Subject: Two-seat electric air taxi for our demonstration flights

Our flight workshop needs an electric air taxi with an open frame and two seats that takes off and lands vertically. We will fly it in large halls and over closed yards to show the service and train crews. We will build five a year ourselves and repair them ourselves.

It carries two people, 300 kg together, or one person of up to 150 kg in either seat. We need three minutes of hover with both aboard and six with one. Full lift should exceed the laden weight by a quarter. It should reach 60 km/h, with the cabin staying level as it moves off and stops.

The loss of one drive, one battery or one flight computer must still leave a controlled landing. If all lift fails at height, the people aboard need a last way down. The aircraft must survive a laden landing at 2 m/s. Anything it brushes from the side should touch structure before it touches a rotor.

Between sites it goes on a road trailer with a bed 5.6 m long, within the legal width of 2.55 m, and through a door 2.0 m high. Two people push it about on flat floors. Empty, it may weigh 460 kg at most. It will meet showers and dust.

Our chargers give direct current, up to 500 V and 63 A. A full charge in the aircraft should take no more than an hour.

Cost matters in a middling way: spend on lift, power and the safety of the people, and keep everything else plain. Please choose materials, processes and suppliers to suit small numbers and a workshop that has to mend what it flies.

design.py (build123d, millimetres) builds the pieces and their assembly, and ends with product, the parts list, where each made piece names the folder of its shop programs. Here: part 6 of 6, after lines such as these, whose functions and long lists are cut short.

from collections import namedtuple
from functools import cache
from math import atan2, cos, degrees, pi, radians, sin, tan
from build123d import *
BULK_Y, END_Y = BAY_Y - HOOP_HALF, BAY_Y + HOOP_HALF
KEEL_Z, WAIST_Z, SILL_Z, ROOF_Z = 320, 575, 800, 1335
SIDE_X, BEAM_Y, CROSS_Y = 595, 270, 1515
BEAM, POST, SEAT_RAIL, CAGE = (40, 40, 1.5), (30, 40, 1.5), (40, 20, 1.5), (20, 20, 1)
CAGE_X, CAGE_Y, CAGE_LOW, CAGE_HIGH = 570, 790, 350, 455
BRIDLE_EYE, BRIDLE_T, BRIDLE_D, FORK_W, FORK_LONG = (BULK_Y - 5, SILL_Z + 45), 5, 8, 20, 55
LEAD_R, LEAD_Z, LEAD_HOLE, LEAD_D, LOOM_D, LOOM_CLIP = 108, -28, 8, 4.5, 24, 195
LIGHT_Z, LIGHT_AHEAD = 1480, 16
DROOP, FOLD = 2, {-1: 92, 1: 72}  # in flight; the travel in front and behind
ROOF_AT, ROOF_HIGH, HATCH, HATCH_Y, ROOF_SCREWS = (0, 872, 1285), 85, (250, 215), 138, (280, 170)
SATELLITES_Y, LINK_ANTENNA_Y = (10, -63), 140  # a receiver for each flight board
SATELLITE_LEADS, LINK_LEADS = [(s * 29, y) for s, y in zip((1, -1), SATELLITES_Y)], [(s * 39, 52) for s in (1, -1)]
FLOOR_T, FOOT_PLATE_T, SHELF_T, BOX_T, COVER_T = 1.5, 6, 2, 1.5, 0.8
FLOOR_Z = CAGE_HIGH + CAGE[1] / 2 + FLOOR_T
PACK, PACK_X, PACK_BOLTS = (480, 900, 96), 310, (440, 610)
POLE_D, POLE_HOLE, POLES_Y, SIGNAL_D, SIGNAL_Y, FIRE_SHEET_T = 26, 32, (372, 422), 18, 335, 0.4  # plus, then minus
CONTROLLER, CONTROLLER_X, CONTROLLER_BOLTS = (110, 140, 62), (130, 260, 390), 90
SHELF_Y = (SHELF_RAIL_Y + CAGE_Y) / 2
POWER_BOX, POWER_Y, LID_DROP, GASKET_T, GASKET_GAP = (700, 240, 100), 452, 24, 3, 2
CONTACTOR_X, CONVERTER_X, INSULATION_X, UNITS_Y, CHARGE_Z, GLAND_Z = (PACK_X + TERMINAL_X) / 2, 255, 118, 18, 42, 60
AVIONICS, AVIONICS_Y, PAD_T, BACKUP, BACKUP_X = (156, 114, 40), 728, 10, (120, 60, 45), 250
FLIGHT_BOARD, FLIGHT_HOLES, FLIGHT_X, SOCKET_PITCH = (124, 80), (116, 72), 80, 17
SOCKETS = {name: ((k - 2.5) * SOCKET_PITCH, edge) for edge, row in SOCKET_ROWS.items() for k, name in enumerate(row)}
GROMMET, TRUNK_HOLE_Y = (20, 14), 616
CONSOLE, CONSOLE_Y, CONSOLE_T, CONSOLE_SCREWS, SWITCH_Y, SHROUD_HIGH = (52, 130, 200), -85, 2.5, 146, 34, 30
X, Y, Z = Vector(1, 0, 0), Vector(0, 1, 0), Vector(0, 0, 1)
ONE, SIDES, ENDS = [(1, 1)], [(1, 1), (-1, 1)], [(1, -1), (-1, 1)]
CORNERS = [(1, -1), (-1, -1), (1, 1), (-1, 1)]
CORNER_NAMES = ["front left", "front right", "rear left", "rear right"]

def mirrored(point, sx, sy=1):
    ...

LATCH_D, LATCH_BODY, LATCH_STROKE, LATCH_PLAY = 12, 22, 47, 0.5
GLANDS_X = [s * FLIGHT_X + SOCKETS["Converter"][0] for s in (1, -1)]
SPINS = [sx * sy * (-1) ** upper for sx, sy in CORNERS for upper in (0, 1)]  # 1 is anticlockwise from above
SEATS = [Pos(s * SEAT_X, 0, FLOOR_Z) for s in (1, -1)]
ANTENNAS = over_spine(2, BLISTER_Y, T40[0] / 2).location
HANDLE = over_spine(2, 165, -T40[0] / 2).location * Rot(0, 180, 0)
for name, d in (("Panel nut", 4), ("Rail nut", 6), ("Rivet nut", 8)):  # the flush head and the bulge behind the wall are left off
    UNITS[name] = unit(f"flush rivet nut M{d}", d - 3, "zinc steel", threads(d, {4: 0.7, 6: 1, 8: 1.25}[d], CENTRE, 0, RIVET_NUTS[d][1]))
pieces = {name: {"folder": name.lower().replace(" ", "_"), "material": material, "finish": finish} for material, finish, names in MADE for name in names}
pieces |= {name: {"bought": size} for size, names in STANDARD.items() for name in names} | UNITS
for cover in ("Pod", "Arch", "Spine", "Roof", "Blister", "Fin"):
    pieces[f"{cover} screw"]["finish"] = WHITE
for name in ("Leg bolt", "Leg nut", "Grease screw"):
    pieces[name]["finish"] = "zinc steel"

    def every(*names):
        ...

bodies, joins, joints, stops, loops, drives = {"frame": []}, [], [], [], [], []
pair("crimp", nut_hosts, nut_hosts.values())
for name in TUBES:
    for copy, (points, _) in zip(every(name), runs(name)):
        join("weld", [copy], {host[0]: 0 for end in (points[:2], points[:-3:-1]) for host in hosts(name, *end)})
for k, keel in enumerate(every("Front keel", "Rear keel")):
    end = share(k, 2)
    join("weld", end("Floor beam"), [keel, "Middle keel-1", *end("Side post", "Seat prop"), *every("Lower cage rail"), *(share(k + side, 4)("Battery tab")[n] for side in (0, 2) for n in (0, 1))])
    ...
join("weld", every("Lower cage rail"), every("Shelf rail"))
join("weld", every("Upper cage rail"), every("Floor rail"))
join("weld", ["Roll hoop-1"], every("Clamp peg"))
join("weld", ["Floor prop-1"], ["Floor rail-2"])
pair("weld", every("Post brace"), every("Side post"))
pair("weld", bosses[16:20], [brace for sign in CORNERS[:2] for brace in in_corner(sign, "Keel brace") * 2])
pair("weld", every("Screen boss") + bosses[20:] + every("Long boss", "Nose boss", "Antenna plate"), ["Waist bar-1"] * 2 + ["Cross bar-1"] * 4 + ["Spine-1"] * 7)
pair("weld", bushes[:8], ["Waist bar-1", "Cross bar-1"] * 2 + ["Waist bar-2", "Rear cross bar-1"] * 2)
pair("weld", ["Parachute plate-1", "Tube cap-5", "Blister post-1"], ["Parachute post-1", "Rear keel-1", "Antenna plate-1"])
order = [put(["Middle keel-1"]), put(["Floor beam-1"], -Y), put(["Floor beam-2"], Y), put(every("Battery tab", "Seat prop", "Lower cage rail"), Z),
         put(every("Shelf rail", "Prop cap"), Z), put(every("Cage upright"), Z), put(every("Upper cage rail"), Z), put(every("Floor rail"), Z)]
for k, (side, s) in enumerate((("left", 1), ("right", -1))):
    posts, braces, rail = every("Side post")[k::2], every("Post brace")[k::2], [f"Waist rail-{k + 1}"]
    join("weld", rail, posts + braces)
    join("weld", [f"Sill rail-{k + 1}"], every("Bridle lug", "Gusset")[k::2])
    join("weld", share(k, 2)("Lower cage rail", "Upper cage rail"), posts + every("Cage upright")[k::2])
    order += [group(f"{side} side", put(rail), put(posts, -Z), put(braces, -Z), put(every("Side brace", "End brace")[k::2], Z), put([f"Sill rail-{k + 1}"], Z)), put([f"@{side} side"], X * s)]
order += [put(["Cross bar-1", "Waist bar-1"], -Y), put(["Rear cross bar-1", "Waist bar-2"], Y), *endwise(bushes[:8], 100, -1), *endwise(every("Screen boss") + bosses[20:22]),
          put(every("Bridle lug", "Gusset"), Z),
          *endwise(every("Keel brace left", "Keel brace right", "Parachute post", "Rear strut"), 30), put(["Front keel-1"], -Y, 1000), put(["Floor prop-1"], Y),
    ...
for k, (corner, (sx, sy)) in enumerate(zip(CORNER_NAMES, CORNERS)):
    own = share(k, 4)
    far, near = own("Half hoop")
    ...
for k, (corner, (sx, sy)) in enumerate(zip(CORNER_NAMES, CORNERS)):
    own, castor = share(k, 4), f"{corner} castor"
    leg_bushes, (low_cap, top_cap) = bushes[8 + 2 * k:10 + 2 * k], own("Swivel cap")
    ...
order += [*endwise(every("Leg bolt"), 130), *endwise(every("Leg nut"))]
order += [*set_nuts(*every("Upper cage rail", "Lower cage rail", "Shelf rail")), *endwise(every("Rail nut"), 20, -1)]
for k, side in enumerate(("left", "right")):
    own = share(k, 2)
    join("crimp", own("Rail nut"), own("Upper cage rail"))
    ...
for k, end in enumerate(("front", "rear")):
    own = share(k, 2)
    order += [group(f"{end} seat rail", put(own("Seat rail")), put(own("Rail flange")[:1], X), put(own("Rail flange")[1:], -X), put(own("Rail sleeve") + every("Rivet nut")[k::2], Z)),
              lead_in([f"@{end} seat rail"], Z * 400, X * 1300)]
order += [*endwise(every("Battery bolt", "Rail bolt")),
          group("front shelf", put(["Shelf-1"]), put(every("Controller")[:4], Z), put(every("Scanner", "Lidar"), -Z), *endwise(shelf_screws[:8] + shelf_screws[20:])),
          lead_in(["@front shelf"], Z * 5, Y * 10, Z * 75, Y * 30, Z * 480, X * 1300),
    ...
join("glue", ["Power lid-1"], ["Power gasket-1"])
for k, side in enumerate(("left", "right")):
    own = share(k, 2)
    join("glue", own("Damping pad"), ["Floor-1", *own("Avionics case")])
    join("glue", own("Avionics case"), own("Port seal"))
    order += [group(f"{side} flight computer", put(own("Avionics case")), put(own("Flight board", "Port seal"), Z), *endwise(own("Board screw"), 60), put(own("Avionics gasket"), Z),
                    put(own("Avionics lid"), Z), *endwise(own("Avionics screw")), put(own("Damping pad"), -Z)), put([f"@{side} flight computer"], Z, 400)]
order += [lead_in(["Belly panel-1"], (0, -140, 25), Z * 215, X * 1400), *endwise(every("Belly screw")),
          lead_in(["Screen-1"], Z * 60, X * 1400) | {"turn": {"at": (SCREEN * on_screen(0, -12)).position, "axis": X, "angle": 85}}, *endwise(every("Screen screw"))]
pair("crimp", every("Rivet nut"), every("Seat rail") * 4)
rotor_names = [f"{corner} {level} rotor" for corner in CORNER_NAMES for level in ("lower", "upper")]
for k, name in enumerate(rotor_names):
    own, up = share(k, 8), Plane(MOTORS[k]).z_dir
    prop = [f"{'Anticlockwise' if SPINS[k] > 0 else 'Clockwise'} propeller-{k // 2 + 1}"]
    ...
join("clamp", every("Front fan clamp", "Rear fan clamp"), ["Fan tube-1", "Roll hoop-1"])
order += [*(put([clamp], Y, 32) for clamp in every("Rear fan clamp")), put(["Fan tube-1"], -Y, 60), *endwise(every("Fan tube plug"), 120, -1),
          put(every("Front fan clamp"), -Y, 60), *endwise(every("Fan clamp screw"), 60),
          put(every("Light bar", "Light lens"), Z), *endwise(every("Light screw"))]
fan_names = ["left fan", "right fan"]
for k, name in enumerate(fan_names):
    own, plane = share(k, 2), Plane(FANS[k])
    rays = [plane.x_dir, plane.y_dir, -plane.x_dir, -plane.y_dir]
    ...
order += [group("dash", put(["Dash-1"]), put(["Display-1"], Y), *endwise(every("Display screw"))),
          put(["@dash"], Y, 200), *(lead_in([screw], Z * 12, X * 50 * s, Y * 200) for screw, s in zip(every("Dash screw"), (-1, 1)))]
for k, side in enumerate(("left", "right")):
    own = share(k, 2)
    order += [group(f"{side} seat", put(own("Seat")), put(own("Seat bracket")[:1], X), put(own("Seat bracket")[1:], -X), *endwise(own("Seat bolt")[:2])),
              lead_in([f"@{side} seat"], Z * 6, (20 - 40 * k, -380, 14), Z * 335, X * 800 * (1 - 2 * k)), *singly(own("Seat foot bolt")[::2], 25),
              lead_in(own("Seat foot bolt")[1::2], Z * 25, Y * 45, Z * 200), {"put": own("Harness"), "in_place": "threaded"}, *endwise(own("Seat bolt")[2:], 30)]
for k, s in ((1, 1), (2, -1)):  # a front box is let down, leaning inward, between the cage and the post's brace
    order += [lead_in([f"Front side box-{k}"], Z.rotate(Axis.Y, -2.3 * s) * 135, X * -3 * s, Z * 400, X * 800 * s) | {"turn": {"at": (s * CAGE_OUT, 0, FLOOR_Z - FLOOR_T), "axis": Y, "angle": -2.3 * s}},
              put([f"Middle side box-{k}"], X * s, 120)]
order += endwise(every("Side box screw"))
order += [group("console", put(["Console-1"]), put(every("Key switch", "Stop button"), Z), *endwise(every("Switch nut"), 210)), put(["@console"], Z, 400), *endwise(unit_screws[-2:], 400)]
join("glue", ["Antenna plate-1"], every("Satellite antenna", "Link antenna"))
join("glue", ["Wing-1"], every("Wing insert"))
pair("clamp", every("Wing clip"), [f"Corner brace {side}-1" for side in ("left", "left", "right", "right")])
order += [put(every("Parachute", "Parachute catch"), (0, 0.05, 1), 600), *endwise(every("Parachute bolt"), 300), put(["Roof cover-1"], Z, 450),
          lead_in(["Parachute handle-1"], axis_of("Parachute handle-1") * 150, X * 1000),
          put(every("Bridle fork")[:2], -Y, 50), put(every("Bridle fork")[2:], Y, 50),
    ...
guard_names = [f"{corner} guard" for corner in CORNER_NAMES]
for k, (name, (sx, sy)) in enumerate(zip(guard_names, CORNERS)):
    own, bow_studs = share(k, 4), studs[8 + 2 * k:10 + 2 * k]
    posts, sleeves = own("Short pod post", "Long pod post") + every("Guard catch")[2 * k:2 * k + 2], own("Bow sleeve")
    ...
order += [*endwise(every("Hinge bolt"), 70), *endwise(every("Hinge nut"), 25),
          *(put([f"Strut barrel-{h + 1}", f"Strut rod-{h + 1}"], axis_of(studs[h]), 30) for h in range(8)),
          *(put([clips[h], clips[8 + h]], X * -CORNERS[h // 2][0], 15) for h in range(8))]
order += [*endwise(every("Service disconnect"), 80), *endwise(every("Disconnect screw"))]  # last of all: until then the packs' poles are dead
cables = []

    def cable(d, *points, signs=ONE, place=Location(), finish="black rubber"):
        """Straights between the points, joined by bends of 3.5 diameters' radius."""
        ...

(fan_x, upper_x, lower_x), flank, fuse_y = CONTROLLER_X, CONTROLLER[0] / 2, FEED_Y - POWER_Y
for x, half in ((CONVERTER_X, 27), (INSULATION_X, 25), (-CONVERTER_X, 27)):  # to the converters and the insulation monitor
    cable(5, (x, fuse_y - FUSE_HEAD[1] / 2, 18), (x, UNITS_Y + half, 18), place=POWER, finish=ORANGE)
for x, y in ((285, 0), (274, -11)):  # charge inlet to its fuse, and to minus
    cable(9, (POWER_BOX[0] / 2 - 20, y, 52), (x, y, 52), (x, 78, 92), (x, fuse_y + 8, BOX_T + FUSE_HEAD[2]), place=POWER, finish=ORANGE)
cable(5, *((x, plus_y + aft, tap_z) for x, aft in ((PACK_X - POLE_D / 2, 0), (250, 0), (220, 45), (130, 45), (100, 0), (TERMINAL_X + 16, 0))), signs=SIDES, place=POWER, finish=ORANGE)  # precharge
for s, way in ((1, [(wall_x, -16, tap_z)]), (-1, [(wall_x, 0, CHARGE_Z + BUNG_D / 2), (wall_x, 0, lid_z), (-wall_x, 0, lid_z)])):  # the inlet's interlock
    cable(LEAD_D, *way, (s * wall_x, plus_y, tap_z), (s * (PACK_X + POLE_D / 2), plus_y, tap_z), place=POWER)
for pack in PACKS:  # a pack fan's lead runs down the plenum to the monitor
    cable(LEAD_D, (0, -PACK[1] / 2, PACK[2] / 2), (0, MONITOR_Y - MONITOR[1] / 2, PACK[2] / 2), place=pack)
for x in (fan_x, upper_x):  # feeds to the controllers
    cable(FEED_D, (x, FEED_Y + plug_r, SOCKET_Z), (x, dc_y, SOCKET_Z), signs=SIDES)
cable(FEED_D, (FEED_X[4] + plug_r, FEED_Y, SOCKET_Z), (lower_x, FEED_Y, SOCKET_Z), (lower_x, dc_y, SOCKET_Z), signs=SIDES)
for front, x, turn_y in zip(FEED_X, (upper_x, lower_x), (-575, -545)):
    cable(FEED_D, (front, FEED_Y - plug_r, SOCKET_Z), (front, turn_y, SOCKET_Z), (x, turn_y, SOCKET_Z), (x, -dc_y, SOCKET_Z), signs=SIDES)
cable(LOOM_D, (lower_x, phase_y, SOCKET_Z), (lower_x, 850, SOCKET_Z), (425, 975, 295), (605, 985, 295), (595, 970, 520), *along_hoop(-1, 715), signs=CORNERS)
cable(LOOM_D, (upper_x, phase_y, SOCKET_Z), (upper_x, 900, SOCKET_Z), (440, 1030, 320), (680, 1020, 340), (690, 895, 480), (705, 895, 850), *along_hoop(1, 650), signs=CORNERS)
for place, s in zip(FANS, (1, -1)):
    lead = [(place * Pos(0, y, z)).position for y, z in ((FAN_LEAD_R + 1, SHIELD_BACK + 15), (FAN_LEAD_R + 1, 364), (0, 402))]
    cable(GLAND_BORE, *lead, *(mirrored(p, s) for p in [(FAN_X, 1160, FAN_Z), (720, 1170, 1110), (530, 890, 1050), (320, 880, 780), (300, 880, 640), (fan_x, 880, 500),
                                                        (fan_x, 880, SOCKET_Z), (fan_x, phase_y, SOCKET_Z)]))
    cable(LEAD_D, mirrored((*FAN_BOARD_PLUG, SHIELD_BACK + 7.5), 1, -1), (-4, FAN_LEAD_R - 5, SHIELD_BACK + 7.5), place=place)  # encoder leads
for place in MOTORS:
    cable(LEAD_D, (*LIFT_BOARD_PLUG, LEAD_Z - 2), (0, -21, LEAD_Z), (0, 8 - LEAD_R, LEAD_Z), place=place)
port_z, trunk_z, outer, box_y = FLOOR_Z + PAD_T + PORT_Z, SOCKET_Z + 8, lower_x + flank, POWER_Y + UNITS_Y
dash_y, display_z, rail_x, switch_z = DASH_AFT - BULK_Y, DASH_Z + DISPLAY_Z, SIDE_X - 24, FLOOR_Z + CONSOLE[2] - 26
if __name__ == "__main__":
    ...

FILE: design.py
    for k, s in enumerate((1, -1)):
        def plugged(name, out, *points):
            """A cable that leaves a socket of this lane's board, runs straight to so far from the board's middle, and on through the points."""
            x, edge = SOCKETS[name]
            cable(LEAD_D, *((s * FLIGHT_X + x, AVIONICS_Y + edge * y, port_z) for y in (FLIGHT_BOARD[1] / 2 - 4, out)), *points)

        def abreast(name, middle):
            """Where a cable lies among the three that pass a grommet or gland."""
            return s * FLIGHT_X + SOCKETS[middle][0] + (SOCKETS[name][0] - SOCKETS[middle][0]) * LEAD_D / SOCKET_PITCH

        def own_side(*points):
            return [mirrored(p, s) for p in points]

        def under_floor(name, z, *points):
            x = abreast(name, "Console")
            plugged(name, 66, (x, TRUNK_HOLE_Y + 22, port_z), (x, TRUNK_HOLE_Y, port_z), (x, TRUNK_HOLE_Y, z), *own_side(*points))

        def into_box(name, rise, *points):
            x, wall = abreast(name, "Converter"), POWER_Y + POWER_BOX[1] / 2
            plugged(name, 66, (x, wall + 36, FLOOR_Z + GLAND_Z), (x, wall - 16, FLOOR_Z + GLAND_Z), (x, wall - 36, FLOOR_Z + GLAND_Z + rise), *points)

        def hop(a, b, y):
            cable(LEAD_D, *own_side((a - flank, y, trunk_z), (b + flank, y, trunk_z)))

        lane_y, row = SHELF_Y + 12 * s, [*reversed(CONTROLLER_X), *(-x for x in CONTROLLER_X)]
        under_floor("Rear trunk", 420, (outer + 30, TRUNK_HOLE_Y, 420), (outer + 30, lane_y, trunk_z), (outer, lane_y, trunk_z))
        for a, b in zip(row, row[1:]):
            hop(a, b, lane_y)
        under_floor("Front trunk", 448, (98, 560, 448), (98, SIGNAL_Y + 4, 448), (PACK_X - 8, SIGNAL_Y + 4, 448))
        cable(LEAD_D, *own_side((PACK_X - 8, SIGNAL_Y - 4, 448), (54, SIGNAL_Y - 4, 448), (54, 300, 410), (54, -610, 410), (outer + 30, -610, 410), (outer + 30, -lane_y, trunk_z), (outer, -lane_y, trunk_z)))
        for end, pin in ((upper_x - flank, fan_x + 8), (flank - upper_x, fan_x - 8)):  # by way of the lidar
            cable(LEAD_D, *own_side((end, -lane_y, trunk_z), (pin, -lane_y, trunk_z), (pin, -lane_y, CAGE_LOW + CAGE[1] / 2)))
        hop(lower_x, upper_x, -lane_y)
        hop(-upper_x, -lower_x, -lane_y)
        under_floor("Console", 436, (86, 560, 436), (86, 500, 436), (30, 470, 425), (30, 0, 425), (3, CONSOLE_Y, 425), (3, CONSOLE_Y, 500),
                    (3, CONSOLE_Y - SWITCH_Y, 600), (3, CONSOLE_Y - SWITCH_Y, switch_z))
        cable(LEAD_D, *own_side(*((4, CONSOLE_Y + end * (SWITCH_Y - 10), switch_z + 6) for end in (-1, 1))))  # key to stop button
        into_box("Contactor", -9, *own_side((CONTACTOR_X, 510, 512), (CONTACTOR_X, POLES_Y[0] + 33, 512)))
        into_box("Converter", 1, *own_side((215, box_y, 530), (215, box_y, FLOOR_Z + BOX_T + 36)))
        into_box("Insulation", 11, (INSULATION_X + 12 * s, box_y, 550), (INSULATION_X + 12 * s, box_y, FLOOR_Z + BOX_T + 26))
        plugged("Backup", 62, (s * FLIGHT_X + SOCKETS["Backup"][0], 825, 476), *own_side((BACKUP_X, 825, 478), (BACKUP_X, AVIONICS_Y + BACKUP[1] / 2, 478)))
        plugged("Display", 94, *own_side((480, 815, 520), (rail_x, 770, SILL_Z), (rail_x, -790, SILL_Z), (135, -790, SILL_Z), (135, -790, 850), (135, -845, display_z),
                                         (5, -845, display_z), (5, dash_y, display_z)))
        plugged("Light", 74, *own_side((50, 802, 700), (50, 802, LIGHT_Z - 22)))
        for name, out, way in (("GNSS", 80, [(*SATELLITE_LEADS[k], 2)]), ("Data link", 86, [(*LINK_LEADS[k], 22), (5 * s, LINK_ANTENNA_Y - 9, 22)])):
            x, y, _ = way[0]
            plugged(name, out, (x, AVIONICS_Y + out, 700), (x, AVIONICS_Y + out, 1295), *((ANTENNAS * Pos(p)).position for p in [(x, 200, -52), (x + 6 * s, y, -52), *way]))
    other_lane = SOCKETS["Other lane"][0]
    cable(LEAD_D, *((s * FLIGHT_X + other_lane, AVIONICS_Y + y, port_z) for s in (1, -1) for y in (FLIGHT_BOARD[1] / 2 - 4, 105)[::s]))

    EARTH = "#9ab520 plastic"  # bonding leads; their ring lugs lie on bare metal under the screws' heads
    cable(4, (353.7, 368, 553), (385, 368, 553), (410, 380, 473), (CAGE_X, 400, 471), finish=EARTH)  # distribution box
    cable(4, (555, 315, 426), (553, 308, 450), signs=SIDES, finish=EARTH)  # battery boxes
    cable(2, (INSULATION_X + 39, box_y, 488), (INSULATION_X + 50, box_y, 488), (INSULATION_X + 50, box_y, 473), finish=EARTH)  # insulation monitor

    cable(5, (HANDLE * Pos(0, 14, 32)).position, (0, 740, 1285), (70, 790, 1260), (70, ROOF_AT[1] + HATCH_Y - HATCH[1] / 2, 1260))  # parachute trigger
    cut_z = FLOOR_Z + GLAND_Z + LEAD_D
    for s, x in zip((1, -1), GLANDS_X):  # its contacts' leads follow the spine and the parachute post, and pass the glands over the other three
        cable(LEAD_D, (HANDLE * Pos(-8 * s, 14, 32)).position, (8 * s, 814, 1305), (8 * s, 814, cut_z), (x, 680, cut_z), (x, 556, cut_z), (x, 530, 552),
              *(mirrored((CONTACTOR_X, y, z), s) for y, z in ((490, 552), (450, 520), (POLES_Y[0] + 33, 520))))
    # The bridle's four legs of HMPE rope meet 2.8 m over the laden centre of gravity, so that the aircraft hangs level; an opening shock of 4 g pulls each with 8 kN at most
    # and stresses the frame to 220 MPa. They lie outside all tubes under break-away ties, and their spare length is packed with the canopy
    eye_y, fork_z = BRIDLE_EYE[0], BRIDLE_EYE[1] + FORK_LONG
    cable(BRIDLE_D, (100, 911, 1375), (122, 892, 1375), (330, 892, 1375), (365, 858, 1424), (380, 808, 1424), (440, 790, 1295), (490, 800, 1200), (570, 810, 985),
          (SIDE_X, eye_y, 915), (SIDE_X, eye_y, fork_z), signs=SIDES, finish="#30363a fabric")
    cable(BRIDLE_D, (60, 902.5, 1375), (72, 881, 1375), (300, 881, 1375), (335, 858, 1424), (345, 815, 1424), (346, 660, 1297), (113, 295, 1353), (62, 60, 1325), (72, -300, 1220),
          (138, -BULK_Y, 1045), (242, -BULK_Y, 825), (470, -BULK_Y, 825), (SIDE_X, -eye_y, 985), (SIDE_X, -eye_y, fork_z), signs=SIDES, finish="#30363a fabric")

    # ------------------------------------------------------------ product

    def locks(out):
        return {f"{name} {end} lock": out for name in guard_names for end in ("near", "far")}

    def castors(angle):
        return {f"{corner} castor": angle for corner in CORNER_NAMES}

    def rotors(turns):
        return {name: 360 * turns * spin for name, spin in zip(rotor_names, SPINS)}

    folded = {name: FOLD[sy] for name, (_, sy) in zip(guard_names, CORNERS)}
    product = {
        "name": "Two-seat open-frame air taxi",
        "yearly": 5,
        "pieces": pieces, "bodies": bodies, "joins": joins, "joints": joints, "stops": stops, "loops": loops, "drives": drives, "cables": cables, "order": order,
        "balances": True,
        "tools": [{"on": seat, "at": (place * Pos(0, 50, 250)).position, "payload_kg": 150} for seat, place in zip(every("Seat"), SEATS)],
        "carries": [{"on": [seat], "newtons": 1500} for seat in every("Seat")],
        "rolls": {"along": -Y, "wheels": [[name, copies[1]] for name, copies in bodies.items() if name.endswith("wheel")]},
        "show": [{"move": locks(LATCH_STROKE), "seconds": 0.2}, {"move": folded | castors(25), "seconds": 0.9}, {"move": {"roll": 600} | castors(0), "seconds": 0.9},
                 {"move": dict.fromkeys(folded, 0), "seconds": 0.9}, {"move": locks(0), "seconds": 0.2}, {"light": True, "seconds": 0.2},
                 {"move": rotors(2), "seconds": 1.2, "steady": True}, {"move": rotors(6) | dict.fromkeys(fan_names, -1440), "seconds": 1.8, "steady": True}],
        "spec": {"size": [None, 5000, None], "grams": 360000, "volts": 355},
    }
